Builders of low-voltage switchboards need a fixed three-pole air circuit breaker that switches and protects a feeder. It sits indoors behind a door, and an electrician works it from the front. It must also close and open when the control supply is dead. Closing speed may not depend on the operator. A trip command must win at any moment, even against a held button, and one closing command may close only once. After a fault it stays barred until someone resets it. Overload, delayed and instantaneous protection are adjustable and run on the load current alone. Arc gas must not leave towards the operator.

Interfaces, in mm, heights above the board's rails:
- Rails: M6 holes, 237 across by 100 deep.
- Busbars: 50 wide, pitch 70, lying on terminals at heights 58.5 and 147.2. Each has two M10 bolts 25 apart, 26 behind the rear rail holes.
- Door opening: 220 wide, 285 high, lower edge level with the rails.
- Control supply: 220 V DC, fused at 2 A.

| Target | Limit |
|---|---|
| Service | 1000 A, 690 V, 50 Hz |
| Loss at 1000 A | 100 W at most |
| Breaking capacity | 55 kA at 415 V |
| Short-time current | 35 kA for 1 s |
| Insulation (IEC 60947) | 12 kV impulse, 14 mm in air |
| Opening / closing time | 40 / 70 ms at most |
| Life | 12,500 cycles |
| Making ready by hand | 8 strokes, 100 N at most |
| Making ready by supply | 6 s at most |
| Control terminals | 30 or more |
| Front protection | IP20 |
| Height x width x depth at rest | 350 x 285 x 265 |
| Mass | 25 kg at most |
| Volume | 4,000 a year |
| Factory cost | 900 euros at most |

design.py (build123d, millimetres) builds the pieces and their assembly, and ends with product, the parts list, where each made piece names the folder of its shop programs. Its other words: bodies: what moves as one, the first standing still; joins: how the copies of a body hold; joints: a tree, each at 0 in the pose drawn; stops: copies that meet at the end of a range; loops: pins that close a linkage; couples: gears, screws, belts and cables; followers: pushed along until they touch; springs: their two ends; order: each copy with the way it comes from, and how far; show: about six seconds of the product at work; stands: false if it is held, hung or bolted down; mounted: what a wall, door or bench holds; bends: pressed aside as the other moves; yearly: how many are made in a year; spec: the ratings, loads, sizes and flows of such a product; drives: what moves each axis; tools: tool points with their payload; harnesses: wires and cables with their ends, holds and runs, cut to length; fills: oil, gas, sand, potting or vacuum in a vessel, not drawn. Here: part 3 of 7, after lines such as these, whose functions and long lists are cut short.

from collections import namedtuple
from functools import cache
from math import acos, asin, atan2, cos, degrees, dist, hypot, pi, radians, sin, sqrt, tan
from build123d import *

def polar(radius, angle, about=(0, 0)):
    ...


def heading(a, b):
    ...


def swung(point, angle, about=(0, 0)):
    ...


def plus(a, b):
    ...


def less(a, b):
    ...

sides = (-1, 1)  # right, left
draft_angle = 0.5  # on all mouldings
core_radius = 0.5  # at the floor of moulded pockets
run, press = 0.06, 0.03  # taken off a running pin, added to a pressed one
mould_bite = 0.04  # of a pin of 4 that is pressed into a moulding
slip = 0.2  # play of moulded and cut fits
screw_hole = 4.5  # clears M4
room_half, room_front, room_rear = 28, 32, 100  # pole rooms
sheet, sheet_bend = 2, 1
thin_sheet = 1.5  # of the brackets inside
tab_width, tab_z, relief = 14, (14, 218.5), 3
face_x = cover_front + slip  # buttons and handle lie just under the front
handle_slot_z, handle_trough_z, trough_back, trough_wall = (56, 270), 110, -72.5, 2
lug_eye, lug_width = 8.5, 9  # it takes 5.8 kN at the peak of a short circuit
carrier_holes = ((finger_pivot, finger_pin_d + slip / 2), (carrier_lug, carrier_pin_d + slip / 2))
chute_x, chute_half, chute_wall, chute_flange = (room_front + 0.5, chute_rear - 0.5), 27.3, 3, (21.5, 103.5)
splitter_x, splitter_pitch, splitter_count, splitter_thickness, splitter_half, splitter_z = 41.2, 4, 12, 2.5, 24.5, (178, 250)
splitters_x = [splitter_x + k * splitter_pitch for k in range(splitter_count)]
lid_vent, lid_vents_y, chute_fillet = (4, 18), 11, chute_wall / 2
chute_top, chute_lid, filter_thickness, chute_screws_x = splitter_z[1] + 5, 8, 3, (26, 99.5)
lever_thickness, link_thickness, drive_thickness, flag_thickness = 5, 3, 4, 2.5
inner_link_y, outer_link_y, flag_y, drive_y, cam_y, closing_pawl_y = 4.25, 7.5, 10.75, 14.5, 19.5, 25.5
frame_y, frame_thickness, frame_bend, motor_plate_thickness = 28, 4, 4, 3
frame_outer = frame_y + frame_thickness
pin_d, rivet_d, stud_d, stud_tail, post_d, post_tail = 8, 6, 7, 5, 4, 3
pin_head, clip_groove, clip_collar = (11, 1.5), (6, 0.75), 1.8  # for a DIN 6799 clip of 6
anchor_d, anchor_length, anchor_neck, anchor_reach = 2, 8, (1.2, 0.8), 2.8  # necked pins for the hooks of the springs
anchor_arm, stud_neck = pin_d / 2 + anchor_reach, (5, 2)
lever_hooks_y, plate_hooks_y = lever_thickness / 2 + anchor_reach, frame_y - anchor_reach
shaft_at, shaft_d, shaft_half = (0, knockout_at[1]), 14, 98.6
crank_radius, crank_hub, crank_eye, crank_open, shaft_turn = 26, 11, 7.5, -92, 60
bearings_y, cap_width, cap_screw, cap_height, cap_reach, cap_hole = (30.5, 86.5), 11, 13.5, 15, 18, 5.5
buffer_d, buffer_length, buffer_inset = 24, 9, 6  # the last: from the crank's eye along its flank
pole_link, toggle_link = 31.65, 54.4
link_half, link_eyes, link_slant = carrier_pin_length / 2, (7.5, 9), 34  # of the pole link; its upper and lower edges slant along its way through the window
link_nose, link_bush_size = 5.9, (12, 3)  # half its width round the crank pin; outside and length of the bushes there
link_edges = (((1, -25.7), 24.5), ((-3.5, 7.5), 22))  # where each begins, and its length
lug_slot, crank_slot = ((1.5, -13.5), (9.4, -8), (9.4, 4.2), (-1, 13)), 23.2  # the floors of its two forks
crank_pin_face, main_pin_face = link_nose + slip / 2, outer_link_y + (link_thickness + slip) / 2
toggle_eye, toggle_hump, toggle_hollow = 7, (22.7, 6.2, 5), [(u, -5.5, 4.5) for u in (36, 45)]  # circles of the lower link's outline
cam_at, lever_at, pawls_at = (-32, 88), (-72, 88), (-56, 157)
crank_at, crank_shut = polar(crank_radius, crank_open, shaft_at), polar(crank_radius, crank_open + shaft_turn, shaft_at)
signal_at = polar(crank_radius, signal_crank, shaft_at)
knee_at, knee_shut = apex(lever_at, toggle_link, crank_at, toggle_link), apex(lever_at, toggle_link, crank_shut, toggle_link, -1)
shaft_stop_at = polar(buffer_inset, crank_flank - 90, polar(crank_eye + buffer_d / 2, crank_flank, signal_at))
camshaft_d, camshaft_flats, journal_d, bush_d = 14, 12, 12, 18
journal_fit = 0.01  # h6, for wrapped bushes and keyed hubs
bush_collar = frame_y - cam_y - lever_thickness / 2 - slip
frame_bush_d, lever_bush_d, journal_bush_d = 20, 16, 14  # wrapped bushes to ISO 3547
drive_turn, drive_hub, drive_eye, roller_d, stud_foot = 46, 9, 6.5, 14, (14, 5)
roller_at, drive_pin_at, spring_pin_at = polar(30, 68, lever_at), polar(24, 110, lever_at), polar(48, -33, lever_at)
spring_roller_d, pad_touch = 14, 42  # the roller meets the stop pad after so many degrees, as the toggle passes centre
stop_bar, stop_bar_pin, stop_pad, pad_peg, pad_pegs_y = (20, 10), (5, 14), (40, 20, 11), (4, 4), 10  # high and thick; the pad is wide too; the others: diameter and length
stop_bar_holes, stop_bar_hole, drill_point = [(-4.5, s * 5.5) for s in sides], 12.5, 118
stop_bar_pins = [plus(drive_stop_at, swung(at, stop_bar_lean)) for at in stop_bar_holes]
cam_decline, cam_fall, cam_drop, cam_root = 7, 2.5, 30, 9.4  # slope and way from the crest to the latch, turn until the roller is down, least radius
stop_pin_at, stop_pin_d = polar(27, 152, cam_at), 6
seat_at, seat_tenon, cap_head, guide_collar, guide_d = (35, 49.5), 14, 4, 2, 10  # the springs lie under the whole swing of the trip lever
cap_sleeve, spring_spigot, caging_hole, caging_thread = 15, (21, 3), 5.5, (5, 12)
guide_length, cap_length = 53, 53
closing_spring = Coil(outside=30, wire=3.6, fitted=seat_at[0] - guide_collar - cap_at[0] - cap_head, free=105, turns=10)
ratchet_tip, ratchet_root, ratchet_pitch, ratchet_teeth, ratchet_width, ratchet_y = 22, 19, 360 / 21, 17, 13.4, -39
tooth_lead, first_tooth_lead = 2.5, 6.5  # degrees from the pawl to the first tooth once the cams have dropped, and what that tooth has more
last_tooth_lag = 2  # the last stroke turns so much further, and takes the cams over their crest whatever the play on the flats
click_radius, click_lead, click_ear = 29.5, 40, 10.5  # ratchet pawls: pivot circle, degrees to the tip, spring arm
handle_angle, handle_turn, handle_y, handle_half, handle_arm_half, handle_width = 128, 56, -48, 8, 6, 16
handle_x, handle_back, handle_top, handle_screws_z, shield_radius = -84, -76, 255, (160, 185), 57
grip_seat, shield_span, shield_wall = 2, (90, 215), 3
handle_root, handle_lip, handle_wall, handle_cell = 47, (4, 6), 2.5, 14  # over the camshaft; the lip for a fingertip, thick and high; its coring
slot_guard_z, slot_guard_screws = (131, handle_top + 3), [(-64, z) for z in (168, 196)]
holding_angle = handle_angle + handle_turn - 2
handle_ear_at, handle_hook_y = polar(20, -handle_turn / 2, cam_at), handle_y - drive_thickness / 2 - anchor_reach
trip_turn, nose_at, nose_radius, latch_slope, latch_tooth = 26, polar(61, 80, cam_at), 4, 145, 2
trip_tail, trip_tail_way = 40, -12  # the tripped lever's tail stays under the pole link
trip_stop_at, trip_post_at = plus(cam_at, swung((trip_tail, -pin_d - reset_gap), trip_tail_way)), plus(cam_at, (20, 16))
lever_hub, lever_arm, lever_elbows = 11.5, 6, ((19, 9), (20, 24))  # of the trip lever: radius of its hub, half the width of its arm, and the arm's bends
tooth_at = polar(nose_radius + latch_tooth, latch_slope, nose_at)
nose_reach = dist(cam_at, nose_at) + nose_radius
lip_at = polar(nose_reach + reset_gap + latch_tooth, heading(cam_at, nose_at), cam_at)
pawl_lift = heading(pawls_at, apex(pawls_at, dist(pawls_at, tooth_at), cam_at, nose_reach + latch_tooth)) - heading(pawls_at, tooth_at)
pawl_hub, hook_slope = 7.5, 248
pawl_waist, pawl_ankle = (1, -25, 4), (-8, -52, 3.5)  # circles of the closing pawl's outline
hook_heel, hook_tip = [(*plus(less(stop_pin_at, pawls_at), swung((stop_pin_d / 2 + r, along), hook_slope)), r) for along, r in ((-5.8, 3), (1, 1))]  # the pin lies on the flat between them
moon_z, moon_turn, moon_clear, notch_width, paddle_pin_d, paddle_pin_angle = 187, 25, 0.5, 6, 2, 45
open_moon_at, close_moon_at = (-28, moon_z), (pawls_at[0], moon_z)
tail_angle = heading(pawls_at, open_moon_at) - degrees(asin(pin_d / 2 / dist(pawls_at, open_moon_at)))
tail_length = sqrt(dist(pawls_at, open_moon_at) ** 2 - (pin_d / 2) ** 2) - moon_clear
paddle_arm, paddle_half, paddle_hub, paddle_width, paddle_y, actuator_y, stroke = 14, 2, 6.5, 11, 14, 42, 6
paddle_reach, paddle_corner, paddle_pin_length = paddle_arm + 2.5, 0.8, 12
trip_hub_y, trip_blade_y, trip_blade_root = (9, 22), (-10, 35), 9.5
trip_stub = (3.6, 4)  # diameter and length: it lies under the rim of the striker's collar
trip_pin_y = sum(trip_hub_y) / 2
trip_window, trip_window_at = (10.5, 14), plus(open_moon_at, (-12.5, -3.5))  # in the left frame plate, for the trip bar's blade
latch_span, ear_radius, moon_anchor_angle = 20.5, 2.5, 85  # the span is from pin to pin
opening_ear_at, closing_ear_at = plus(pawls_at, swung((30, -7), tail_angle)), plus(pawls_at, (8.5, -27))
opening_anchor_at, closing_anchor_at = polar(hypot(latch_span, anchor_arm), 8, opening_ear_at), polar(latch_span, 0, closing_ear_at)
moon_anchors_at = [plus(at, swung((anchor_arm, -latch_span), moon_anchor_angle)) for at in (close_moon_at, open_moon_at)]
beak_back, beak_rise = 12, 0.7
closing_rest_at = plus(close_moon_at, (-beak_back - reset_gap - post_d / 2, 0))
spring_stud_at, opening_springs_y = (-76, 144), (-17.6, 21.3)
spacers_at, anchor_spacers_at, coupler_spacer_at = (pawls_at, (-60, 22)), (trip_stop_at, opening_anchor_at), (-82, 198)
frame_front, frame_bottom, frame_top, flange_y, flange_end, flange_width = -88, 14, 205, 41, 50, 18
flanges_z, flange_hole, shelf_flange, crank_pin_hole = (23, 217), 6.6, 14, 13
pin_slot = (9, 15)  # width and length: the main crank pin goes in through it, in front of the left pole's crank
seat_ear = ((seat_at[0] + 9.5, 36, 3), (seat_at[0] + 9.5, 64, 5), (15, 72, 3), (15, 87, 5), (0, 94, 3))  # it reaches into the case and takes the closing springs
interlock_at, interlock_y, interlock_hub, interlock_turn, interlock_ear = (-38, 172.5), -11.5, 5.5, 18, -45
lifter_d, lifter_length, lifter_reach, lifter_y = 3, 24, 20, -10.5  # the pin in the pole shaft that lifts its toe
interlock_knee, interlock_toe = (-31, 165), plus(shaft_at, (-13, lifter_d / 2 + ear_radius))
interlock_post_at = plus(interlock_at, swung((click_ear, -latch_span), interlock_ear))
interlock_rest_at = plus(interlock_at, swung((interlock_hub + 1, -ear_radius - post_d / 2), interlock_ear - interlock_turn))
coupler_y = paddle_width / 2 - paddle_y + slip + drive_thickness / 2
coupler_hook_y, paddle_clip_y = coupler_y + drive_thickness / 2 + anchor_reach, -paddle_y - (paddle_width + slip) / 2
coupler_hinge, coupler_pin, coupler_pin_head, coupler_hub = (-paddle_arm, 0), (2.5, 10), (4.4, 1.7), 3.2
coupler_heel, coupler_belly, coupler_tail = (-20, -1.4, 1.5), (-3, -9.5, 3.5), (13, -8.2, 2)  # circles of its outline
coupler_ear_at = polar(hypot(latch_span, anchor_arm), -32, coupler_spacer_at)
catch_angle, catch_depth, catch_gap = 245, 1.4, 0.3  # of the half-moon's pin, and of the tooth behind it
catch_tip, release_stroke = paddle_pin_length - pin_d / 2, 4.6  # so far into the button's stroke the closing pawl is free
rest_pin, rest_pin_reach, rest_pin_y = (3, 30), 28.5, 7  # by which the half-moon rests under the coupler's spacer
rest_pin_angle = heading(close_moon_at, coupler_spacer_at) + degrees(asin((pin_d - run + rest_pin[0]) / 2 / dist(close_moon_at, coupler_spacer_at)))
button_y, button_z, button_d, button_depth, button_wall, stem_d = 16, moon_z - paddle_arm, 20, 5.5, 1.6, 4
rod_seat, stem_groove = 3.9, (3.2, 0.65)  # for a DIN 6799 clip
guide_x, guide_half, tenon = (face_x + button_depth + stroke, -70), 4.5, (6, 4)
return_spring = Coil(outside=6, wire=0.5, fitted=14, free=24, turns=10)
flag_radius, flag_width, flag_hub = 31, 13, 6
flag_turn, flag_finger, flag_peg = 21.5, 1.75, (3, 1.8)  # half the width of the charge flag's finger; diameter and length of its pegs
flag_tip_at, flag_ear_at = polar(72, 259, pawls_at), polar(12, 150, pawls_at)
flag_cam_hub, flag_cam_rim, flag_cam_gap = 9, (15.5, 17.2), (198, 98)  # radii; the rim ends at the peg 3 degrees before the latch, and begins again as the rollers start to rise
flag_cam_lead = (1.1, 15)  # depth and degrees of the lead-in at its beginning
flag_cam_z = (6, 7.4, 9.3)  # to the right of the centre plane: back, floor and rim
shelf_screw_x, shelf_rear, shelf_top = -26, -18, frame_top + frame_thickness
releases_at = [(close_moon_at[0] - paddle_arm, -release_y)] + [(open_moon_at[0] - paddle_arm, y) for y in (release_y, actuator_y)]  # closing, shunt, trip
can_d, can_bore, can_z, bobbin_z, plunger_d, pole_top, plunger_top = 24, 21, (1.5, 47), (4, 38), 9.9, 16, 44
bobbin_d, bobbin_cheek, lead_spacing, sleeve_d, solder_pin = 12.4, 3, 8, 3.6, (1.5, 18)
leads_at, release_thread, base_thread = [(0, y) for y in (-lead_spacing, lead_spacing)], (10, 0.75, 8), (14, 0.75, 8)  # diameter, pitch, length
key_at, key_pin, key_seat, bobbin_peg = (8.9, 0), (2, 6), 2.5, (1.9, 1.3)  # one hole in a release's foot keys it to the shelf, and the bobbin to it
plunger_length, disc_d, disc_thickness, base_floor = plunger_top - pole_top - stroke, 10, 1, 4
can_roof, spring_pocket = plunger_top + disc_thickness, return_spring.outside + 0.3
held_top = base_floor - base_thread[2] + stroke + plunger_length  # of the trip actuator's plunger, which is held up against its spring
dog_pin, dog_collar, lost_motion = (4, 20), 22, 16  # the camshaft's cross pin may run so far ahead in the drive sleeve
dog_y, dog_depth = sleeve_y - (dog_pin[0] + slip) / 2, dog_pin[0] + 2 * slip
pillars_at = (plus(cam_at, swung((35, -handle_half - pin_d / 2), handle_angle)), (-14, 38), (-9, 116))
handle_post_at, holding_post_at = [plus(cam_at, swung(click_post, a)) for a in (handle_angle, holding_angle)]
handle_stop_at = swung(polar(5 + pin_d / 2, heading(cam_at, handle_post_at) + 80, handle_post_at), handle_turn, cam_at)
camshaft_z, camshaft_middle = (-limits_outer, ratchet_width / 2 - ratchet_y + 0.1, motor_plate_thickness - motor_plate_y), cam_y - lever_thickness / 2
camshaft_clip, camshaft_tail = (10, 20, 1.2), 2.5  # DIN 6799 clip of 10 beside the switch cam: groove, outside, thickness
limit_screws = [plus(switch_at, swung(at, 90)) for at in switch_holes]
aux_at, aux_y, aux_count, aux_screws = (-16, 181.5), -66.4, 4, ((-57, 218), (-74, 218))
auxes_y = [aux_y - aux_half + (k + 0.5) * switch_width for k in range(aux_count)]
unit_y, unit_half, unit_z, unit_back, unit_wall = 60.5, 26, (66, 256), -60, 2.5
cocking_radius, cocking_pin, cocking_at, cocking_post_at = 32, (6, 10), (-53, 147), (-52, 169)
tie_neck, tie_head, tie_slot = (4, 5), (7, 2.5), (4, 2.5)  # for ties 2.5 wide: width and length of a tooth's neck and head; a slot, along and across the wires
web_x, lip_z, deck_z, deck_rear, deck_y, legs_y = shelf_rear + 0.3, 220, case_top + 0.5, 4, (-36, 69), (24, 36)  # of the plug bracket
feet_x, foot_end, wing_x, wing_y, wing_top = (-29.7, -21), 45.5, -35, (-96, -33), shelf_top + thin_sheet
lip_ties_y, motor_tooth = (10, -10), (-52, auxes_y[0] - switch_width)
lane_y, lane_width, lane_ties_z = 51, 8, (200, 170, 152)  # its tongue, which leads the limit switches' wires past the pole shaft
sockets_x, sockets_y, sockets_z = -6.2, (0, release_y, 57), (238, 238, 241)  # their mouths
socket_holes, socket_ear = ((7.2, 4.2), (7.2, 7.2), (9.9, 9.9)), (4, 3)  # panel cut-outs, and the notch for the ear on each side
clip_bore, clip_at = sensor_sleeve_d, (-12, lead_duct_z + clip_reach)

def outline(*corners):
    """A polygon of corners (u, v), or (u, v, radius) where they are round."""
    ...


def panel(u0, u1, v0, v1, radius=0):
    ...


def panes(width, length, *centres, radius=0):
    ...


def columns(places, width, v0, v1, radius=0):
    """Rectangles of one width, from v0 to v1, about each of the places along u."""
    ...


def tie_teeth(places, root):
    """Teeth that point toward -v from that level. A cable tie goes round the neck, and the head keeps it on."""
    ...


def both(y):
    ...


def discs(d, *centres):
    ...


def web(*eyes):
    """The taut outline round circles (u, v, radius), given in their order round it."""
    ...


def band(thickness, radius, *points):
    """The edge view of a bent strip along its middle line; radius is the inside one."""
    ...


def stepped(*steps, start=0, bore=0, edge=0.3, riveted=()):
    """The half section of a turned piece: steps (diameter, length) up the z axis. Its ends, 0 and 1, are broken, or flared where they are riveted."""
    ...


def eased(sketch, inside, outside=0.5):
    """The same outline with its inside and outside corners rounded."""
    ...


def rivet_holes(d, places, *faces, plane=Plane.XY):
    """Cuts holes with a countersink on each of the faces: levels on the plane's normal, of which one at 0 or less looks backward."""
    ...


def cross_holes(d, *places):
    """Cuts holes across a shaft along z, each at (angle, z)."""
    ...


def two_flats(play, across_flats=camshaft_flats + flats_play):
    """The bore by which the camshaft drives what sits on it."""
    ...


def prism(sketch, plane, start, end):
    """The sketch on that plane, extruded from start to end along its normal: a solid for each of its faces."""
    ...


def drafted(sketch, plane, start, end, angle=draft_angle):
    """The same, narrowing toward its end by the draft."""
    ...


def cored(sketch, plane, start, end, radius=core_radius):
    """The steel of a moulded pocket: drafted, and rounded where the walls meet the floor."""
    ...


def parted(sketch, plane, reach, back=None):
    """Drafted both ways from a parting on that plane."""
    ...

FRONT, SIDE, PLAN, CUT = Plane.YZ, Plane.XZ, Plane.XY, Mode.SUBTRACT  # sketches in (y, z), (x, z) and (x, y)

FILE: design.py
def make_chute_lid():
    with BuildPart() as lid:
        add(drafted(panel(*chute_flange, -room_half - 2, room_half + 2, 4), PLAN, 0, chute_lid))
        extrude(panel(chute_x[0] + 0.9, chute_x[1] - 0.9, -splitter_half - 0.1, splitter_half + 0.1, 2), filter_thickness, mode=CUT)
        add(drafted(panes(*lid_vent, *[(x + splitter_pitch / 2, y) for x in splitters_x[::2] for y in both(lid_vents_y)], radius=1), PLAN, chute_lid, 0), mode=CUT)
        add(drafted(discs(3.9, *[(x, 0) for x in chute_screws_x]), PLAN, 0, chute_lid), mode=CUT)
    return lid.part


# ---------------------------------------------------------------- pole shaft and toggle


def make_pole_shaft(drilled=True):
    with BuildPart() as shaft:
        revolve(stepped((shaft_d, 2 * shaft_half), start=-shaft_half, edge=0.8), Axis.Z)
        if drilled:
            cross_holes(lifter_d, (0, -lifter_y))
    return shaft.part


def crank_arm(radius, thickness, bore):
    """All cranks have the same flanks."""
    with BuildPart() as crank:
        extrude(web((0, 0, crank_hub), (radius, 0, crank_hub - (crank_hub - crank_eye) * radius / crank_radius)), thickness / 2, both=True)
        Hole(shaft_d / 2 + 0.05)
        with Locations((radius, 0)):
            Hole(bore / 2)
    return crank.part


def make_crank():
    return crank_arm(crank_radius, lever_thickness, pin_d)


def make_flag_crank():
    return crank_arm(crank_radius, link_thickness, pin_d)


def make_cocking_crank():
    return crank_arm(cocking_radius, lever_thickness, cocking_pin[0])


def make_bearing_cap(drilled=True):
    """It takes 4 kN from an outer pole at the peak of a short circuit."""
    with BuildSketch() as shape:
        add(panel(-cap_height, 0, *both(cap_reach)))
        Circle((shaft_d + slip) / 2, mode=CUT)
        fillet(shape.vertices(), core_radius)
    with BuildPart() as cap:
        extrude(shape.sketch, cap_width / 2, both=True)
        if drilled:
            extrude(FRONT * discs(cap_hole, *[(s * cap_screw, 0) for s in sides]), -cap_height, mode=CUT)
    return cap.part


def make_buffer():
    """The two stop the pole shaft's own swing as it opens, and it rests on them; the carriers have buffers of their own."""
    with BuildPart() as buffer:
        revolve(stepped((buffer_d, buffer_length), bore=pin_d, edge=0.8), Axis.Z)
    return buffer.part


def make_buffer_stud():
    with BuildPart() as stud:
        revolve(stepped((rivet_d, frame_thickness), (pin_d, buffer_length), (12, 1.5), start=-frame_thickness, riveted=[0]), Axis.Z)
    return stud.part


def link_slots():
    """For the lug and for the crank."""
    (lug_gap, crank_gap), reach = [panes(3 * pole_link, width + 0.5) for width in (lug_width, lever_thickness)], 2.5 * pole_link
    outside = [(-reach, v) for _, v in (lug_slot[-1], lug_slot[0])]
    return [drafted(lug_gap, FRONT, lug_slot[1][0] + 1, -reach, -draft_angle)[0] & prism(outline(*lug_slot, *outside), PLAN, *both(link_half))[0],
            drafted(crank_gap, FRONT, crank_slot, reach, -draft_angle)[0]]


def make_pole_link(drilled=True):
    """Insulates the pole from the mechanism, and shuts the window in the case against the arc gas while the contacts are parted. Its forks take the carrier's lug, at the origin, and the crank."""
    (top, top_end), (bottom, bottom_end) = [(start, polar(length, link_slant, start)) for start, length in link_edges]
    step = panel(crank_slot, 2 * pole_link, *both(pole_link))  # for the toggle links
    with BuildSketch() as shape:
        add(web((0, 0, link_eyes[0]), (pole_link, 0, link_eyes[1])))
        add(outline(top, top_end, (pole_link, 0), (crank_slot, 0), bottom_end, bottom, (bottom[0], 0), (top[0], 0)))
    with BuildPart() as link:
        add(parted(eased(shape.sketch, 2, 1), PLAN, link_half))
        add(link_slots() + [drafted(step, PLAN, s * link_half, s * link_nose)[0] for s in sides], mode=CUT)
        if drilled:
            Hole(carrier_holes[1][1] / 2)
            with Locations((pole_link, 0)):
                Hole((link_bush_size[0] + slip / 2) / 2)
    return link.part


def make_upper_toggle_link():
    """Riveted at the origin, running on a pin at its far end."""
    with BuildPart() as link:
        extrude(web((0, 0, toggle_eye), (toggle_link, 0, toggle_eye)), link_thickness / 2, both=True)
        rivet_holes(rivet_d, [(0, 0)], *both(link_thickness / 2))
        with Locations((toggle_link, 0)):
            Hole(pin_d / 2)
    return link.part


def make_lower_toggle_link():
    """The drive pin pushes on its hump; on a trip the hump slides away and the pin drops into the hollow behind it."""
    with BuildSketch() as shape:
        add(web((0, 0, toggle_eye), toggle_hollow[0], toggle_hump))
        add(web(*toggle_hollow))
        add(web(toggle_hollow[1], (toggle_link, 0, toggle_eye)))
    with BuildPart() as link:
        extrude(eased(shape.sketch, 3), link_thickness / 2, both=True)
        rivet_holes(rivet_d, [(0, 0)], *both(link_thickness / 2))
        with Locations((toggle_link, 0)):
            Hole(pin_d / 2)
    return link.part

def shouldered_pin(half_span, end_length, d=pin_d - run):
    with BuildPart() as pin:
        revolve(stepped((rivet_d, end_length), (d, 2 * half_span), (rivet_d, end_length), start=-half_span - end_length, riveted=(0, 1)), Axis.Z)
    return pin.part


def make_link_pin():
    return shouldered_pin(inner_link_y - link_thickness / 2, link_thickness)


def make_knee_pin():
    return shouldered_pin(outer_link_y - link_thickness / 2, link_thickness)


def make_drive_pin():
    return shouldered_pin(drive_y - drive_thickness / 2, drive_thickness)


def make_frame_spacer():
    return shouldered_pin(frame_y, frame_thickness)


def make_anchor_spacer(hook_y=lever_hooks_y):
    with BuildPart() as spacer:
        add(make_frame_spacer())
        cross_holes(anchor_d, (0, -hook_y))
    return spacer.part


def make_coupler_spacer():
    return make_anchor_spacer(coupler_hook_y)


def headed_pin(face, before=(), after=()):
    """Its head and the groove for its clip lie so far from its middle. before, after: the steps beyond them."""
    head = (*before, pin_head)
    with BuildPart() as pin:
        revolve(stepped(*head, (pin_d - run, 2 * face), clip_groove, (pin_d - run, clip_collar), *after, start=-face - sum(length for _, length in head)), Axis.Z)
    return pin.part


def make_crank_pin():
    return headed_pin(crank_pin_face)


def make_main_crank_pin():
    """Its two tails take the hooks of the opening springs."""
    right, left = [((rivet_d, abs(y) - stud_neck[1] / 2 - main_pin_face - beyond), stud_neck, (rivet_d, 2)) for y, beyond in zip(opening_springs_y, (clip_groove[1] + clip_collar, pin_head[1]))]
    return headed_pin(main_pin_face, left[::-1], right)


def make_trip_lever():
    """Rides on the camshaft. It anchors the toggle, stops its knee past centre, and leans on the opening pawl."""
    anchor, nose, knee, post = [less(p, cam_at) for p in (lever_at, nose_at, knee_shut, trip_post_at)]
    rest = polar(lever_arm + (pin_d - run) / 2, heading(anchor, knee) - 90, knee)
    low, high = [(*at, lever_arm) for at in lever_elbows]
    with BuildSketch() as shape:
        add(web((0, 0, lever_hub), (*anchor, crank_eye)))
        add(web((0, 0, pin_d / 2), (*polar(trip_tail + 1, trip_tail_way), pin_d / 2)))
        add(web((0, 0, lever_arm), (*rest, lever_arm), low))
        add(web(low, high))
        add(web(high, (*nose, nose_radius)))
    with BuildPart() as lever:
        extrude(eased(shape.sketch, 2.5), lever_thickness / 2, both=True)
        Hole(lever_bush_d / 2)
        with Locations(anchor):
            Hole(pin_d / 2)
        with Locations(post):
            Hole(anchor_d / 2)
    return lever.part


# ---------------------------------------------------------------- charging system


def frame_plate(holes, inner_studs=(), outer_studs=()):
    """The right-hand form; its inner face lies on y = 0. Holes and studs, as (diameter, places), come beside those that both plates have."""
    t, bend = frame_thickness, frame_thickness + frame_bend
    low, high = flanges_z
    half, notch, ledge = flange_width / 2, -bend - 1, frame_top - bend
    front, rear = shelf_screw_x - shelf_flange / 2, shelf_screw_x + shelf_flange / 2
    with BuildPart() as plate:
        with BuildSketch(SIDE):
            add(outline((frame_front, frame_bottom, 6), (-bend, frame_bottom), (-bend, low + half), (notch - 1, low + half, 1.5), (notch - 1, seat_ear[0][1], 1.5),
                        *seat_ear, (0, high - half - t, 1), (notch, high - half - t, 2), (notch, high - half, 0.8),
                        (-bend, high - half), (-bend, high + half), (rear + relief, high + half, 3), (rear + relief, ledge - 2, 1.2), (rear, ledge - 2, 1.2), (rear, ledge),
                        (front, ledge), (front, ledge - 2, 1.5), (front - t, ledge - 2, 1.5), (front - t, frame_top, 1), (frame_front, frame_top, 4)))
            add(panes(*tenon, (sum(guide_x) / 2, button_z)), mode=CUT)
            add(panes(lever_thickness + slip, seat_tenon + slip, plus(seat_at, ((lever_thickness - slip) / 2, 0))), mode=CUT)
            for d, places in ((rivet_d, [close_moon_at]), (frame_bush_d, [cam_at]), (shaft_d + slip, [shaft_at]), (crank_pin_hole, [crank_at]), (stop_bar_pin[0], stop_bar_pins), *holes):
                add(discs(d, *places), mode=CUT)
        extrude(amount=t)
        for face, studs in ((t, ((rivet_d, (*spacers_at, *anchor_spacers_at, coupler_spacer_at)), (pin_d, [lever_at]), *inner_studs)), (0, outer_studs)):
            for d, places in studs:
                rivet_holes(d, places, face, plane=SIDE)
        # Flanges to the case and under the shelf
        for z in flanges_z:
            add(prism(band(t, frame_bend, (-bend - 0.1, -t / 2), (-t / 2, -t / 2), (-t / 2, frame_y - flange_end)), PLAN, z - half, z + half))
            add(prism(discs(flange_hole, (frame_y - flange_y, z)), FRONT, -t, 0), mode=CUT)
        add(prism(band(t, frame_bend, (-t / 2, ledge - 0.1), (-t / 2, frame_top - t / 2), (frame_y - flange_end, frame_top - t / 2)), FRONT, front, rear))
        add(prism(discs(4, (shelf_screw_x, frame_y - flange_y)), PLAN, frame_top - t, frame_top), mode=CUT)
    return plate.part


def make_right_frame_plate():
    return frame_plate([(rivet_d, [open_moon_at]), (anchor_d, (closing_anchor_at, holding_post_at, moon_anchors_at[1], interlock_post_at)), (4, slot_guard_screws)],
                       [(stud_tail, (spring_stud_at, interlock_at)), (post_tail, (closing_rest_at, interlock_rest_at))],
                       [(rivet_d, (*pillars_at, shaft_stop_at)), (pin_d, [handle_stop_at]), (stud_tail, [polar(click_radius, holding_angle, cam_at)])])


def make_left_frame_plate():
    with BuildPart() as plate:
        add(frame_plate([(pin_d, [open_moon_at]), (anchor_d, moon_anchors_at[:1]), (3, limit_screws), (4, [clip_at])],
                        [(stud_tail, [spring_stud_at])], [(rivet_d, (shaft_stop_at, cocking_at, cocking_post_at))]))
        with BuildSketch(SIDE):
            add(panes(*trip_window, trip_window_at, radius=frame_thickness / 2))
            add(web(*[(crank_at[0] - reach, crank_at[1], pin_slot[0] / 2) for reach in (0, pin_slot[1])]))
        extrude(amount=frame_thickness, mode=CUT)
        mirror(about=SIDE, mode=Mode.REPLACE)
    return plate.part


def make_camshaft(drilled=True):
    """Its z axis points to the right side; z = 0 is the centre plane."""
    (left, shoulder, right), body, groove = camshaft_z, camshaft_d - run, camshaft_clip[2] + 0.05
    end = left - groove - camshaft_tail
    with BuildPart() as shaft:
        revolve(stepped((body, camshaft_tail), (camshaft_clip[0], groove), (body, shoulder - left), (journal_d - journal_fit, right - shoulder), start=end, edge=0.6), Axis.Z)
        flats = panes(camshaft_d, 2, *[(0, s * (camshaft_flats / 2 + 1)) for s in sides])
        add(prism(flats, PLAN, end, -camshaft_middle) + prism(flats, PLAN, flag_cam_z[0], shoulder), mode=CUT)
        if drilled:
            cross_holes(dog_pin[0], (90, -dog_y))
    return shaft.part


def make_cam():
    """A rise from the root to the crest, a short fall on which the roller rests when charged, and the drop."""
    roller = less(roller_at, cam_at)
    normal = heading((0, 0), roller) - cam_decline
    rest = polar(-roller_d / 2, normal, roller)
    crest, tip = polar(cam_fall, normal + 90, rest), polar(3.5, normal - 90, rest)
    root = heading(cam_at, swung(roller_at, -drive_turn, lever_at)) - cam_drop
    sweep, lift = root + 360 - heading((0, 0), crest), dist((0, 0), crest) - cam_root
    hollow = roller_d / 2 + 0.5
    seat = polar(cam_root + hollow, root)
    flank = polar(hollow, heading(seat, tip) + degrees(acos(hollow / dist(seat, tip))), seat)
    with BuildPart() as cam:
        with BuildSketch(PLAN.offset(-lever_thickness / 2)) as shape:
            with BuildLine():
                Spline(*[polar(cam_root + lift * (1 - cos(pi * k / 24)) / 2, root - sweep * k / 24) for k in range(25)])
                Polyline(crest, tip, flank)
                RadiusArc(flank, polar(cam_root, root), -hollow)
            make_face()
            fillet(shape.vertices().sort_by_distance((*tip, 0))[0], 1.5)
            add(two_flats(0), mode=CUT)
        extrude(amount=lever_thickness)
        with Locations(less(stop_pin_at, cam_at)):
            Hole((stop_pin_d - press) / 2)
    return cam.part


def make_cam_bush(stock=0):
    """The journal on the camshaft's flats; it also spaces the cam from the frame plate."""
    with BuildPart() as bush:
        revolve(stepped((22, bush_collar), (bush_d - run + 2 * stock, frame_thickness + 0.5), edge=0), Axis.Z)
        extrude(two_flats(0), 20, mode=CUT)
    return bush.part


def make_drive_lever():
    roller, pusher, finger = [less(p, lever_at) for p in (roller_at, drive_pin_at, spring_pin_at)]
    with BuildSketch() as shape:
        add(web((0, 0, drive_hub), (*roller, drive_eye), (*pusher, drive_eye)))
        add(web((0, 0, drive_hub), (*finger, drive_eye)))
    with BuildPart() as lever:
        extrude(eased(shape.sketch, 4), drive_thickness / 2, both=True)
        Hole(pin_d / 2)
        rivet_holes(rivet_d, (pusher, finger), *both(drive_thickness / 2))
        rivet_holes(stud_tail, [roller], *both(drive_thickness / 2))
    return lever.part


def make_stop_bar():
    """Stands across the frame on four pins; z = 0 is the face toward the drive lever."""
    radius = stop_bar_pin[0] / 2
    floor = frame_y - stop_bar_hole
    with BuildPart() as bar:
        extrude(panes(2 * frame_y, stop_bar[0]), -stop_bar[1])
        with Locations(*[(y, 0) for y in both(pad_pegs_y)]):
            Hole(pad_peg[0] / 2)
        for s in sides:
            for z, y in stop_bar_holes:
                drill = outline((s * frame_y, y), (s * frame_y, y + radius), (s * (floor + radius / tan(radians(drill_point / 2))), y + radius), (s * floor, y))
                revolve(Plane.XY.offset(z) * drill, Axis((0, y, z), (1, 0, 0)), mode=CUT)
    return bar.part


def make_stop_pad():
    """The spring's roller and both drive levers strike it. In a third of its thickness it takes the 9 J that are left at most of a closing without current."""
    with BuildPart() as pad:
        add(drafted(panes(*stop_pad[:2], radius=2), PLAN, 0, stop_pad[2]))
        add(drafted(discs(pad_peg[0] - slip / 2, *[(y, 0) for y in both(pad_pegs_y)]), PLAN, 0, -pad_peg[1]))
    return pad.part


def make_lever_stud():
    with BuildPart() as stud:
        revolve(stepped((pin_d, frame_thickness), stud_foot, (10, frame_y - stud_foot[1] - drive_y - drive_thickness / 2 - slip), (pin_d - run, drive_thickness + slip),
                        start=-frame_thickness, riveted=[0]), Axis.Z)
    return stud.part


def make_stop_stud():
    with BuildPart() as stud:
        revolve(stepped((pin_d, frame_thickness), stud_foot, (10, 7), (pin_d, 6), start=-frame_thickness, riveted=[0]), Axis.Z)
    return stud.part


def make_shoulder_stud():
    with BuildPart() as stud:
        revolve(stepped((stud_tail, drive_thickness), (stud_d - run, lever_thickness + 0.6), (10, 1), start=-drive_thickness, riveted=[0]), Axis.Z)
    return stud.part


def make_cam_roller():
    with BuildPart() as roller:
        revolve(stepped((roller_d, lever_thickness), start=-lever_thickness / 2, bore=stud_d), Axis.Z)
    return roller.part


def make_spring_seat():
    """Stands across the frame, with a tenon in each plate."""
    with BuildPart() as seat:
        with BuildSketch():
            RectangleRounded(2 * frame_y, closing_spring.outside, 2)
            RectangleRounded(2 * frame_outer, seat_tenon, 1)
        extrude(amount=lever_thickness)
        rivet_holes(pin_d, [(0, 0)], lever_thickness)
    return seat.part


def make_spring_guide(tapped=True):
    """A screw M5 x 16 through the cap into its end cages the springs while the frame is built; it comes out once the closing pawl holds them."""
    with BuildPart() as guide:
        revolve(stepped((pin_d, lever_thickness), (guide_d - slip / 2, guide_length), start=-lever_thickness, edge=0.6, riveted=[0]), Axis.Z)
        if tapped:
            with Locations((0, 0, guide_length)):
                Hole(caging_thread[0] / 2, caging_thread[1])
    return guide.part


def make_spring_collar():
    """Centres both closing springs on their guide."""
    with BuildPart() as collar:
        revolve(stepped((closing_spring.outside, guide_collar), spring_spigot, bore=guide_d), Axis.Z)
    return collar.part


def make_spring_cap():
    """The drive lever's roller bears on its head, and its sleeve slides on the guide."""
    with BuildPart() as cap:
        revolve(stepped((closing_spring.outside, cap_head), spring_spigot, (cap_sleeve, cap_length - cap_head - spring_spigot[1]), bore=caging_hole, edge=0.6), Axis.Z)
        add(prism(discs(guide_d), PLAN, cap_head, cap_length), mode=CUT)
    return cap.part


def make_spring_roller():
    half = drive_y - drive_thickness / 2 - slip
    with BuildPart() as roller:
        revolve(stepped((spring_roller_d, 2 * half), start=-half, bore=pin_d), Axis.Z)
    return roller.part


def make_ratchet_wheel():
    """Four teeth are left out, so that the handle idles once the spring is charged."""
    first = handle_angle + click_lead + tooth_lead - cam_drop
    faces = [first + first_tooth_lead] + [first - k * ratchet_pitch for k in range(1, ratchet_teeth)]
    faces[-1] -= last_tooth_lag
    with BuildPart() as wheel:
        with BuildSketch() as teeth:
            with BuildLine():
                Polyline(*[polar(r, a) for a in reversed(faces) for r in (ratchet_root, ratchet_tip)], polar(ratchet_root, first + ratchet_pitch))
                CenterArc((0, 0), ratchet_root, first + ratchet_pitch, 360 - ratchet_teeth * ratchet_pitch - last_tooth_lag)
            make_face()
            fillet(teeth.vertices(), 0.4)
            add(two_flats(0), mode=CUT)
        extrude(amount=ratchet_width / 2, both=True)
    return wheel.part


def make_ratchet_pawl(drilled=True):
    """About its stud; the wheel's centre lies toward -u."""
    wheel = (-click_radius, 0)
    with BuildSketch() as shape:
        Circle(6)
        add(outline(polar(ratchet_root - 0.22, click_lead, wheel), (*polar(ratchet_tip + 2, click_lead, wheel), 1), (-1, 10.5, 8), (4.5, 3), (-4, 3), (-5.2, 7.2, 2)))
        add(panel(0, click_ear - anchor_reach, *both(ear_radius)))
    with BuildPart() as pawl:
        extrude(eased(shape.sketch, 1), lever_thickness / 2, both=True)
        Hole(stud_d / 2)
        if drilled:
            extrude(FRONT * discs(anchor_d), click_ear, mode=CUT)
    return pawl.part


def handle_arm(grow=0):
    elbow = (handle_x - cam_at[0], (handle_x - cam_at[0]) * tan(radians(handle_angle)))
    waist = (*polar(50, handle_angle), handle_half + grow)
    with BuildSketch() as shape:
        add(web((0, 0, handle_half + grow), waist))
        add(web(waist, (*elbow, handle_arm_half + grow)))
        add(web((*elbow, handle_arm_half + grow), (elbow[0], handle_screws_z[1] - cam_at[1], handle_arm_half + grow)))
    return shape.sketch


def make_handle_plate():
    post, ear = less(handle_post_at, cam_at), less(handle_ear_at, cam_at)
    with BuildSketch() as shape:
        add(handle_arm())
        add(web((0, 0, 12), (*polar(44, handle_angle + 3), 5), (*post, 5)))
        add(web((0, 0, 3), (ear[0] - 6, ear[1], 3), (*ear, 3)))
    with BuildPart() as plate:
        extrude(eased(shape.sketch, 2), drive_thickness / 2, both=True)
        Hole(journal_bush_d / 2)
        rivet_holes(stud_tail, [polar(click_radius, handle_angle)], drive_thickness / 2)
        for d, places in ((anchor_d, (post, ear)), (4, [less((handle_x, z), cam_at) for z in handle_screws_z])):
            with Locations(*places):
                Hole(d / 2)
    return plate.part


def make_handle_grip():
    """About the camshaft. Its curved shield closes the slot in the cover; the steel arm lies in its inner side."""
    front, back, top = face_x - cam_at[0], handle_back - cam_at[0], handle_top - cam_at[1]
    half, bed, wall, root, (lip, rise) = handle_width / 2, drive_thickness / 2, handle_wall, handle_root, handle_lip
    screws = [less((handle_x, z), cam_at) for z in handle_screws_z]
    with BuildSketch() as shape:
        Circle(shield_radius)
        add(outline((0, 0), *[polar(2 * shield_radius, a) for a in (shield_span[0], sum(shield_span) / 2, shield_span[1])]), mode=Mode.INTERSECT)
        add(outline((front, top, 2), (front, root, 10), polar(shield_radius - 0.5, 155), polar(shield_radius - shield_wall - 1, 150), (back, root),
                    (back, top - 2 * rise, 3), (front + lip, top - rise, 2), (front + lip, top, 1)))
        Circle(shield_radius - shield_wall, mode=CUT)
    with BuildPart() as grip:
        add(parted(shape.sketch, PLAN.offset(bed), half - bed, -half - bed))
        add(drafted(eased(handle_arm(0.3), 1), PLAN, -half, bed), mode=CUT)
        # Coring
        neck = top - 2 * rise - 1
        cells = panes(back - front - 2 * wall, handle_cell, *[((front + back) / 2, neck - 2 - handle_cell / 2 - (handle_cell + wall) * k) for k in range(3)], radius=1.5)
        crown = outline((front + wall, neck, 0.6), (back - wall - 1, neck, 0.6), (front + wall, neck + rise, 0.6))
        throat = outline((front + wall, root + handle_cell, 0.6), (front + wall, root, 3), (front + 11, root - 21, 0.6), (back - wall - 1, root - 2, 0.6))
        for s in sides:
            add([solid for pocket in (cells, crown, throat) for solid in cored(pocket, PLAN, s * half, bed + s * 1.5)], mode=CUT)
        rib, end = (screws[0][1] + screws[1][1]) / 2, screws[1][1] + 6
        for pocket in (outline((back - wall, rib - 1, 1), (front + wall, rib - 1, 1), (front + wall, root + handle_cell + 4, 1), (back - wall, root + 1, 0.6)), panel(front + wall, back - wall, rib + 1, end, 1)):
            add(drafted(pocket, PLAN, half, bed + grip_seat), mode=CUT)
        add(prism(discs(screw_hole, *screws), PLAN, bed, half), mode=CUT)
    return grip.part


def make_slot_guard():
    """Closes the trough behind the handle, whose steel arm passes through its slit."""
    t, half = thin_sheet, handle_width / 2 + 3
    x, y = trough_back + slip + t / 2, -frame_outer - t / 2
    (screw_x, low), (_, high) = slot_guard_screws
    with BuildPart() as guard:
        with BuildSketch(FRONT.offset(x)):
            add(panel(handle_y - half, handle_y + half, *slot_guard_z, 2))
            add(panes(drive_thickness + 1.5, 46, (handle_y, slot_guard_z[0]), radius=2), mode=CUT)
        extrude(amount=t / 2, both=True)
        add(prism(band(t, t, (x, handle_y), (x, y), (screw_x + 5, y)), PLAN, low - 6, high + 6))
        fillet(guard.edges().filter_by(Axis.Y).group_by(Axis.X)[-1], 2)
        add(prism(discs(screw_hole, *slot_guard_screws), SIDE, frame_outer, frame_outer + t), mode=CUT)
    return guard.part


# ---------------------------------------------------------------- latches, buttons and flags


def make_opening_pawl():
    """Its tooth holds the trip lever's nose for as long as its tail leans on the half-moon. Unloaded, it rests with its lip on the nose."""
    tooth, lip, ear = [less(at, pawls_at) for at in (tooth_at, lip_at, opening_ear_at)]
    back = (*swung((24, -3), tail_angle), 3)
    with BuildSketch() as shape:
        add(web((0, 0, pawl_hub), (*tooth, latch_tooth), back))
        add(web(back, (*lip, latch_tooth)))
        add(discs(2 * nose_reach, swung(less(cam_at, pawls_at), -pawl_lift)), mode=CUT)
        add(outline(*[swung(p, tail_angle) for p in ((0, 0), (tail_length, 0), (tail_length - 0.5, -5), (0, -7))]))
        add(web((ear[0], ear[1] + 5, ear_radius), (*ear, ear_radius)))
    with BuildPart() as pawl:
        extrude(eased(shape.sketch, 2.2, 0.3), lever_thickness / 2, both=True)
        Hole(pin_d / 2)
        with Locations(ear):
            Hole(anchor_d / 2)
    return pawl.part


def make_closing_pawl(drilled=True):
    """Its hook holds the cam's stop pin for as long as its beak leans on the half-moon."""
    ear, moon = less(closing_ear_at, pawls_at), moon_z - pawls_at[1]
    leg = [(0, 0, pawl_hub), pawl_waist, pawl_ankle, hook_heel, hook_tip]
    ledge = (ear[1] - anchor_reach - anchor_length / 2, ear[1] - anchor_reach)
    with BuildSketch() as shape:
        for a, b in zip(leg, leg[1:]):
            add(web(a, b))
        add(panel(0, ear[0] + ear_radius, *ledge))
        add(outline((2, 4), (-pawl_hub, moon - 10, 4), (-pawl_hub, moon + beak_rise), (-pin_d / 2, moon + beak_rise), (-pin_d / 2, moon + 5, 1),
                    (-beak_back, moon + 5, 3), (-beak_back, moon - 14, 6), (-6, 0)))
    with BuildPart() as pawl:
        extrude(eased(shape.sketch, 1.2, 0.3), drive_thickness / 2, both=True)
        Hole(pin_d / 2)
        if drilled:
            add(prism(discs(anchor_d, (ear[0], plate_hooks_y - closing_pawl_y)), SIDE, -ledge[1], -ledge[0]), mode=CUT)
    return pawl.part


# Half-moons: the middle of the notch, the side that stays solid at rest, and the cross pins as (diameter, angle, y)
opening_moon = (0, tail_angle - moon_turn, ((paddle_pin_d, paddle_pin_angle, trip_pin_y), (anchor_d, moon_anchor_angle, -plate_hooks_y)))
closing_moon = (0.7 - closing_pawl_y, 270 - moon_turn, ((paddle_pin_d, catch_angle, coupler_y), (anchor_d, moon_anchor_angle, plate_hooks_y), (rest_pin[0], rest_pin_angle, rest_pin_y)))


def half_moon(steps, start, notched, notch_y, solid_side, pins):
    """A shaft cut to half where the pawl passes, and cross-drilled for its pins. z points to the right side, and the notch opens to -x."""
    with BuildPart() as shaft:
        revolve(stepped(*steps, start=start), Axis.Z)
        if notched:
            with Locations((0, 0, -notch_y)):
                Box(pin_d, 2 * pin_d, notch_width, align=(Align.MAX, Align.CENTER, Align.CENTER), mode=CUT)
            for d, angle, y in pins:
                cross_holes(d, (angle - solid_side, -y))
    return shaft.part


def make_opening_half_moon(notched=True):
    journal = frame_thickness + slip
    steps = ((pin_d - run, journal), clip_groove, (pin_d - run, 2 * (frame_y - slip) - clip_groove[1]), (rivet_d - run, journal))
    return half_moon(steps, -frame_outer, notched, *opening_moon)


def make_closing_half_moon(notched=True):
    end, half = (rivet_d - run, frame_thickness + slip), frame_y - slip
    steps = (end, (pin_d - run, half - paddle_clip_y), clip_groove, (pin_d - run, half + paddle_clip_y - clip_groove[1]), end)
    return half_moon(steps, -frame_outer, notched, *closing_moon)


def bell_crank():
    """A button pushes its lower arm, a release its front arm."""
    with BuildSketch() as shape:
        Circle(paddle_hub)
        add(panel(-paddle_reach, 0, *both(paddle_half), paddle_corner))
        add(panel(*both(paddle_half), -paddle_reach, 0, paddle_corner))
        Circle(pin_d / 2, mode=CUT)
    return shape.sketch


def make_paddle(drilled=True):
    """It turns freely on the closing half-moon, and carries the coupler on a boss."""
    with BuildPart() as paddle:
        add(parted(bell_crank(), PLAN, paddle_width / 2))
        add(drafted(discs(2 * coupler_hub, coupler_hinge), PLAN, 0, -paddle_width / 2))
        if drilled:
            Hole((pin_d + slip) / 2)
            with Locations(Plane((*coupler_hinge, -paddle_width / 2), z_dir=(0, 0, -1))):
                Hole(coupler_pin[0] / 2, coupler_pin[1] - drive_thickness)
    return paddle.part


def make_closing_coupler():
    """Its tooth takes the half-moon's pin along. A trip bar that is down holds it off by the tail, so a standing trip bars closing.

    At the end of the stroke its heel meets the button guide and the tooth slips off: one command closes once, however long it is held."""
    hinge, ear = (*coupler_hinge, coupler_hub), (*less(coupler_ear_at, close_moon_at), ear_radius)
    face, crest = -paddle_pin_d / 2 - catch_gap, catch_tip - catch_depth
    with BuildSketch() as shape:
        add(web(coupler_heel, hinge))
        add(web(hinge, ear, coupler_belly))
        add(web(coupler_belly, coupler_tail))
        add(outline((0, -pin_d / 2), (crest - 1, -pin_d / 2, 1), (crest, face), (catch_tip, face), (catch_tip, pin_d), (0, pin_d)), rotation=catch_angle, mode=CUT)
    with BuildPart() as coupler:
        extrude(eased(shape.sketch, 0.25, 0.2), drive_thickness / 2, both=True)
        for d, at in ((coupler_pin[0] + slip / 2, coupler_hinge), (anchor_d, ear[:2])):
            with Locations(at):
                Hole(d / 2)
    return coupler.part


def make_trip_bar(drilled=True):
    """Its blade lies under the shunt release and over the tail of the closing coupler, and its stub under the trip actuator. Its cross pin is at z = 0."""
    ends = [trip_pin_y - y for y in trip_blade_y]
    with BuildPart() as bar:
        add(parted(bell_crank(), PLAN, trip_pin_y - trip_hub_y[0]))
        add(parted(panel(-paddle_reach, -trip_blade_root, *both(paddle_half), paddle_corner), PLAN, *ends))
        add(drafted(discs(trip_stub[0], (-paddle_arm, 0)), PLAN, ends[1], ends[1] - trip_stub[1]))
        if drilled:
            with Locations(Plane((0, 0, 0), z_dir=(*polar(1, paddle_pin_angle), 0))):
                Hole(paddle_pin_d / 2)
    return bar.part


def make_closing_interlock(drilled=True):
    """As soon as the pole shaft leaves the open position, its nose rises behind the closing paddle. z = 0 is the right face of its web."""
    knee, toe = (*less(interlock_knee, interlock_at), 3), (*less(interlock_toe, interlock_at), ear_radius)
    nose, sleeve = close_moon_at[0] + paddle_half + 2 * slip - interlock_at[0], frame_y + interlock_y - drive_thickness / 2 - slip
    with BuildSketch() as arms:
        add(panel(nose, 0, *both(paddle_half), 0.5), rotation=interlock_turn)
        add(web((0, 0, 4), knee))
        add(web(knee, toe))
    with BuildSketch() as hub:
        Circle(interlock_hub)
        add(panel(0, click_ear - anchor_reach, *both(ear_radius)), rotation=interlock_ear)
    with BuildPart() as lever:
        add(drafted(eased(arms.sketch + hub.sketch, 1, 0.3), PLAN, 0, -drive_thickness))
        add(drafted(eased(hub.sketch, 0.8), PLAN, 0, sleeve))
        for end in (-drive_thickness, sleeve):
            add(drafted(discs(stud_d + slip / 2), PLAN, 0, end, -draft_angle), mode=CUT)
        if drilled:
            with Locations(Plane((0, 0, plate_hooks_y + interlock_y - drive_thickness / 2), z_dir=(*polar(1, interlock_ear), 0))):
                Cylinder(anchor_d / 2, click_ear, align=(Align.CENTER, Align.CENTER, Align.MIN), mode=CUT)
    return lever.part


def make_interlock_stud():
    with BuildPart() as stud:
        revolve(stepped((stud_tail, frame_thickness), (stud_d - run, frame_y + interlock_y + drive_thickness / 2 + slip), (10, 1), start=-frame_thickness, riveted=[0]), Axis.Z)
    return stud.part


def make_pawl_stop():
    with BuildPart() as post:
        revolve(stepped((post_tail, frame_thickness), (post_d, 5), start=-frame_thickness, riveted=[0]), Axis.Z)
    return post.part


def spring_stud(hook_y):
    with BuildPart() as stud:
        revolve(stepped((stud_tail, frame_thickness), (stud_d, frame_y - abs(hook_y) - stud_neck[1] / 2), stud_neck, (rivet_d, 3), start=-frame_thickness, riveted=[0]), Axis.Z)
    return stud.part


def make_spring_stud():
    return spring_stud(opening_springs_y[0])


def make_short_spring_stud():
    return spring_stud(opening_springs_y[1])


def rod(length, groove=None):
    """Knurled at z = 0, and with a ball at its far end. groove: where that for a clip begins."""
    r, (floor, width) = stem_d / 2, stem_groove
    steps = ((stem_d, groove), (floor, width), (stem_d, length - r - groove - width)) if groove else [(stem_d, length - r)]
    with BuildPart() as stem:
        revolve(stepped(*steps, edge=0), Axis.Z)
        with Locations((0, 0, length - r)):
            Sphere(r)
    return stem.part


def button_stem(moon_at):
    """It reaches the paddle, and a clip behind the guide keeps it in."""
    return rod(moon_at[0] - paddle_half - face_x - button_wall, guide_x[1] - face_x - button_wall)


def make_open_stem():
    return button_stem(open_moon_at)


def make_close_stem():
    return button_stem(close_moon_at)


def make_button():
    """Its face is z = 0."""
    with BuildPart() as knob:
        add(drafted(discs(button_d), PLAN, button_depth, 0))
        fillet(knob.edges().sort_by(Axis.Z)[0], 1)
        add(drafted(discs(button_d - 2 * button_wall), PLAN, button_depth, button_wall), mode=CUT)
        add(drafted(discs(stem_d + 2 * button_wall), PLAN, button_wall, button_depth))
        fillet(knob.edges().filter_by_position(Axis.Z, button_wall - 0.1, button_wall + 0.1), button_wall / 2)
        add(prism(discs(stem_d - mould_bite), PLAN, button_wall, button_depth), mode=CUT)
    return knob.part


def make_button_guide():
    """A bridge between the frame plates, held by a tenon in each."""
    stems, (front, back), middle = [(s * button_y, 0) for s in sides], guide_x, sum(guide_x) / 2
    with BuildPart() as guide:
        add(parted(panes(2 * frame_y, 2 * guide_half), FRONT.offset(middle), back - middle))
        extrude(SIDE * panes(tenon[0] - 0.1, tenon[1] - 0.1, (middle, 0)), frame_outer, both=True)
        add(drafted(panes(21, 5.5, radius=1), FRONT, front, back - 2.5) + drafted(panes(5, 5.5, *[(s * 23.5, 0) for s in sides], radius=1), FRONT, front, back - 2.5), mode=CUT)
        add(prism(discs(stem_d + slip, *stems), FRONT, front, back), mode=CUT)
        add(drafted(discs(return_spring.outside + 0.6, *stems), FRONT, front, face_x + button_depth + return_spring.fitted), mode=CUT)
    return guide.part


def flag(side, span, hub_end, arm, pegs=()):
    """A drum sector on the pawl shaft, with an arm that a pin of the mechanism works. z = 0 is the centre plane."""
    inner, outer, rim = [-side * (flag_y + reach - flag_thickness / 2) for reach in (0, flag_thickness, flag_width)]
    with BuildSketch() as sector:
        Circle(flag_radius)
        add(outline((0, 0), polar(2 * flag_radius, span[0]), polar(2 * flag_radius, span[1])), mode=Mode.INTERSECT)
    with BuildSketch() as hub:
        Circle(flag_hub)
        Circle((pin_d + slip) / 2, mode=CUT)
    with BuildPart() as drum:
        add(drafted(sector.sketch, PLAN, inner, rim))
        add(drafted(discs(2 * flag_radius - 4), PLAN, rim, outer), mode=CUT)
        add([*prism(arm, PLAN, inner, outer), *pegs])
        Hole(flag_hub - 1.5)
        add(parted(hub.sketch, PLAN.offset(inner), -side * hub_end - inner, -side * (lever_thickness / 2 + slip) - inner))
    return drum.part

def make_contact_flag():
    """A pin of the pole shaft works its fork both ways."""
    root, length = polar(-0.5, 0, less(signal_at, pawls_at)), 18.5
    with BuildSketch() as fork:
        add(web((0, 0, 5), (*root, 5)))
        with Locations(root):
            Circle(7)
            add(panel(-1, length, -7, 7, 1))
        add(web(*[(root[0] + u, root[1], (pin_d + slip) / 2) for u in (0, length)]), mode=CUT)
    return flag(1, (201, 254), frame_y - slip, fork.sketch)


def make_charge_flag():
    """As the spring discharges, the drive pin pushes the peg of its finger into the flag cam. That holds it until the rollers have passed the crest; only then its spring flips it to charged."""
    way, reach, (d, length) = heading(pawls_at, drive_pin_at), dist(pawls_at, drive_pin_at), flag_peg
    root, knuckle = [(*swung((reach + u, pin_d / 2 + flag_finger), way), flag_finger) for u in (-7, 2)]
    tip, ear = less(flag_tip_at, pawls_at), less(flag_ear_at, pawls_at)
    inner, outer = [flag_y + half for half in both(flag_thickness / 2)]
    with BuildSketch() as arms:
        add(web((0, 0, 5), root))
        add(web(root, knuckle))
        add(web(knuckle, (*tip, flag_finger)))
        add(web((0, 0, 5), (*ear, flag_finger)))
    pegs = drafted(discs(d, tip), PLAN, inner, inner - length) + drafted(discs(d, ear), PLAN, outer, outer + 2 * length)
    return flag(-1, (180, 223), closing_pawl_y - drive_thickness / 2 - slip, arms.sketch, pegs)


def make_flag_cam():
    """Its rim holds the peg of the charge flag in. Its hub spaces the right cam from the end of the camshaft's flats. z = 0 is the centre plane."""
    (back, floor, top), (inner, outer), (end, start), (depth, lead) = flag_cam_z, flag_cam_rim, flag_cam_gap, flag_cam_lead
    with BuildSketch() as rim:
        Circle(outer)
        Circle(inner, mode=CUT)
        add(outline((0, 0), polar(2 * outer, end), polar(2 * outer, start), polar(inner + depth, start), polar(inner, start - lead)), mode=CUT)
    with BuildPart() as cam:
        add(prism(discs(2 * outer), PLAN, back, floor) + prism(rim.sketch, PLAN, floor, top))
        add(drafted(discs(2 * flag_cam_hub), PLAN, floor, camshaft_middle))
        add(drafted(two_flats(slip / 4), PLAN, back, camshaft_middle, -draft_angle), mode=CUT)
    return cam.part


# ---------------------------------------------------------------- releases, motor drive and trip unit


def make_release_shelf():
    """The two releases that carry a board stand keyed in plain holes; the trip actuator is screwed in."""
    rear = shelf_rear
    with BuildPart() as shelf:
        extrude(outline((frame_front + 4, -frame_outer, 3), (rear - 16, -frame_outer, 2), (rear - 16, -flange_end, 3), (rear, -flange_end, 3), (rear, actuator_y + 12, 3),
                        (unit_back + 4, actuator_y + 12, 3), (unit_back + 4, frame_outer, 2), (frame_front + 4, frame_outer, 3)), frame_thickness)
        for d, places in ((release_thread[0] + slip / 2, releases_at[:2]), (base_thread[0], releases_at[2:]),
                          (key_pin[0] + slip / 2, [plus(at, key_at) for at in releases_at[:2]]), (screw_hole, [(shelf_screw_x, s * flange_y) for s in sides])):
            with Locations(*places):
                Hole(d / 2)
    return shelf.part


def release_foot(d, pitch, length):
    """The steps of a threaded spigot that goes through the shelf, up to z = 0, and of the flange that carries can and bobbin."""
    runout = 1.6 * pitch
    return (d, length - runout), (d - runout, runout), (can_d, can_z[0]), (can_bore + 2 * press, bobbin_z[0] - can_z[0])


def make_release_pole(keyed=True):
    """Of the closing and shunt releases: their current draws the plunger down onto it."""
    with BuildPart() as pole:
        revolve(stepped(*release_foot(*release_thread), (plunger_d, pole_top - bobbin_z[0]), start=-release_thread[2], bore=stem_d + slip, edge=0.5), Axis.Z)
        with Locations((0, 0, pole_top)):
            Hole(spring_pocket / 2, return_spring.fitted - stroke)
        if keyed:
            with Locations(key_at):
                Hole(key_pin[0] / 2)
    return pole.part


def make_release_base(keyed=True):
    """Of the trip actuator: it guides the plunger, and leads the flux into its side."""
    with BuildPart() as base:
        revolve(stepped(*release_foot(*base_thread), start=-base_thread[2], bore=stem_d + slip, edge=0.5), Axis.Z)
        with Locations((0, 0, bobbin_z[0])):
            Hole((plunger_d + slip) / 2, bobbin_z[0] + base_thread[2] - base_floor)
        if keyed:
            with Locations(key_at):
                Hole(key_pin[0] / 2)
    return base.part


def make_actuator_core():
    """Seated in the roof of the can, it hangs down into the bobbin. Its magnet holds the plunger through a pole disc, until a pulse in the winding cancels the flux."""
    face = held_top + 2 * disc_thickness
    with BuildPart() as core:
        revolve(stepped((disc_d, can_roof - face), start=face), Axis.Z)
    return core.part


def make_plug_bracket():
    """Its deck takes the sockets, and the case backs it as the plugs go in. Wires are tied along its lip, down its tongue and on the teeth of its wing."""
    t, (toe, heel), (tooth_x, tooth_y) = thin_sheet, feet_x, motor_tooth
    x, deck, foot = web_x + t / 2, deck_z + t / 2, shelf_top + t / 2
    with BuildSketch() as tongue:
        add(columns([lane_y], lane_width, lane_ties_z[-1] - tie_slot[0] / 2 - tie_head[1], lip_z + t, 1))
        add(panes(lane_width - tie_neck[0], tie_slot[0], *[(lane_y + s * lane_width / 2, z) for s in sides for z in lane_ties_z], radius=1), mode=CUT)
    with BuildSketch() as feet:  # in (y, x)
        add([panel(s * legs_y[0], s * foot_end, toe, heel, 2) for s in sides])
        add(panel(*wing_y, wing_x, heel, 2))
        add(columns([tooth_y], 2 * (tooth_y - wing_y[0]), tooth_x, toe, 1))
        add([tie_teeth(auxes_y, wing_x), tie_teeth([tooth_y], tooth_x)])
        add(panes(*tie_slot, (aux_y, heel - tie_neck[0] - tie_slot[1] / 2), radius=1), mode=CUT)
    with BuildPart() as bracket:
        add(prism(band(t, sheet_bend, (deck_rear, deck), (x, deck), (x, lip_z)), SIDE, -deck_y[1], -deck_y[0]))
        fillet(bracket.edges().filter_by(Axis.Z).group_by(Axis.X)[-1] + bracket.edges().filter_by(Axis.X).group_by(Axis.Z)[0].sort_by(Axis.Y)[-1:], 3)
        for s in sides:
            add(prism(band(t, sheet_bend, (x, lip_z), (x, foot), (shelf_screw_x, foot)), SIDE, s * legs_y[0], s * legs_y[1]))
        extrude(FRONT.offset(web_x) * tongue.sketch, t)
        extrude(Plane.YX.offset(-shelf_top) * feet.sketch, -t)
        extrude(FRONT.offset(web_x) * panes(*tie_slot, *[(y, lip_z + tie_neck[0] + tie_slot[1] / 2) for y in lip_ties_y], radius=1), t, mode=CUT)
        with BuildSketch(PLAN.offset(deck_z)):
            for y, (depth, width) in zip(sockets_y, socket_holes):
                with Locations((sockets_x, y)):
                    RectangleRounded(depth, width, 0.3)
                    RectangleRounded(socket_ear[0], width + 2 * socket_ear[1], 0.3)
        extrude(amount=t, mode=CUT)
        with Locations(*[(shelf_screw_x, y, shelf_top + t) for y in both(flange_y)]):
            Hole(screw_hole / 2, t)
    return bracket.part


def make_release_can():
    with BuildPart() as can:
        revolve(stepped((can_d, can_z[1] - can_z[0]), start=can_z[0]), Axis.Z)
        extrude(discs(can_bore), bobbin_z[1], mode=CUT)
        extrude(discs(plunger_d + slip), can_roof, mode=CUT)
        with Locations(*leads_at):
            Hole(sleeve_d / 2 + slip)
    return can.part
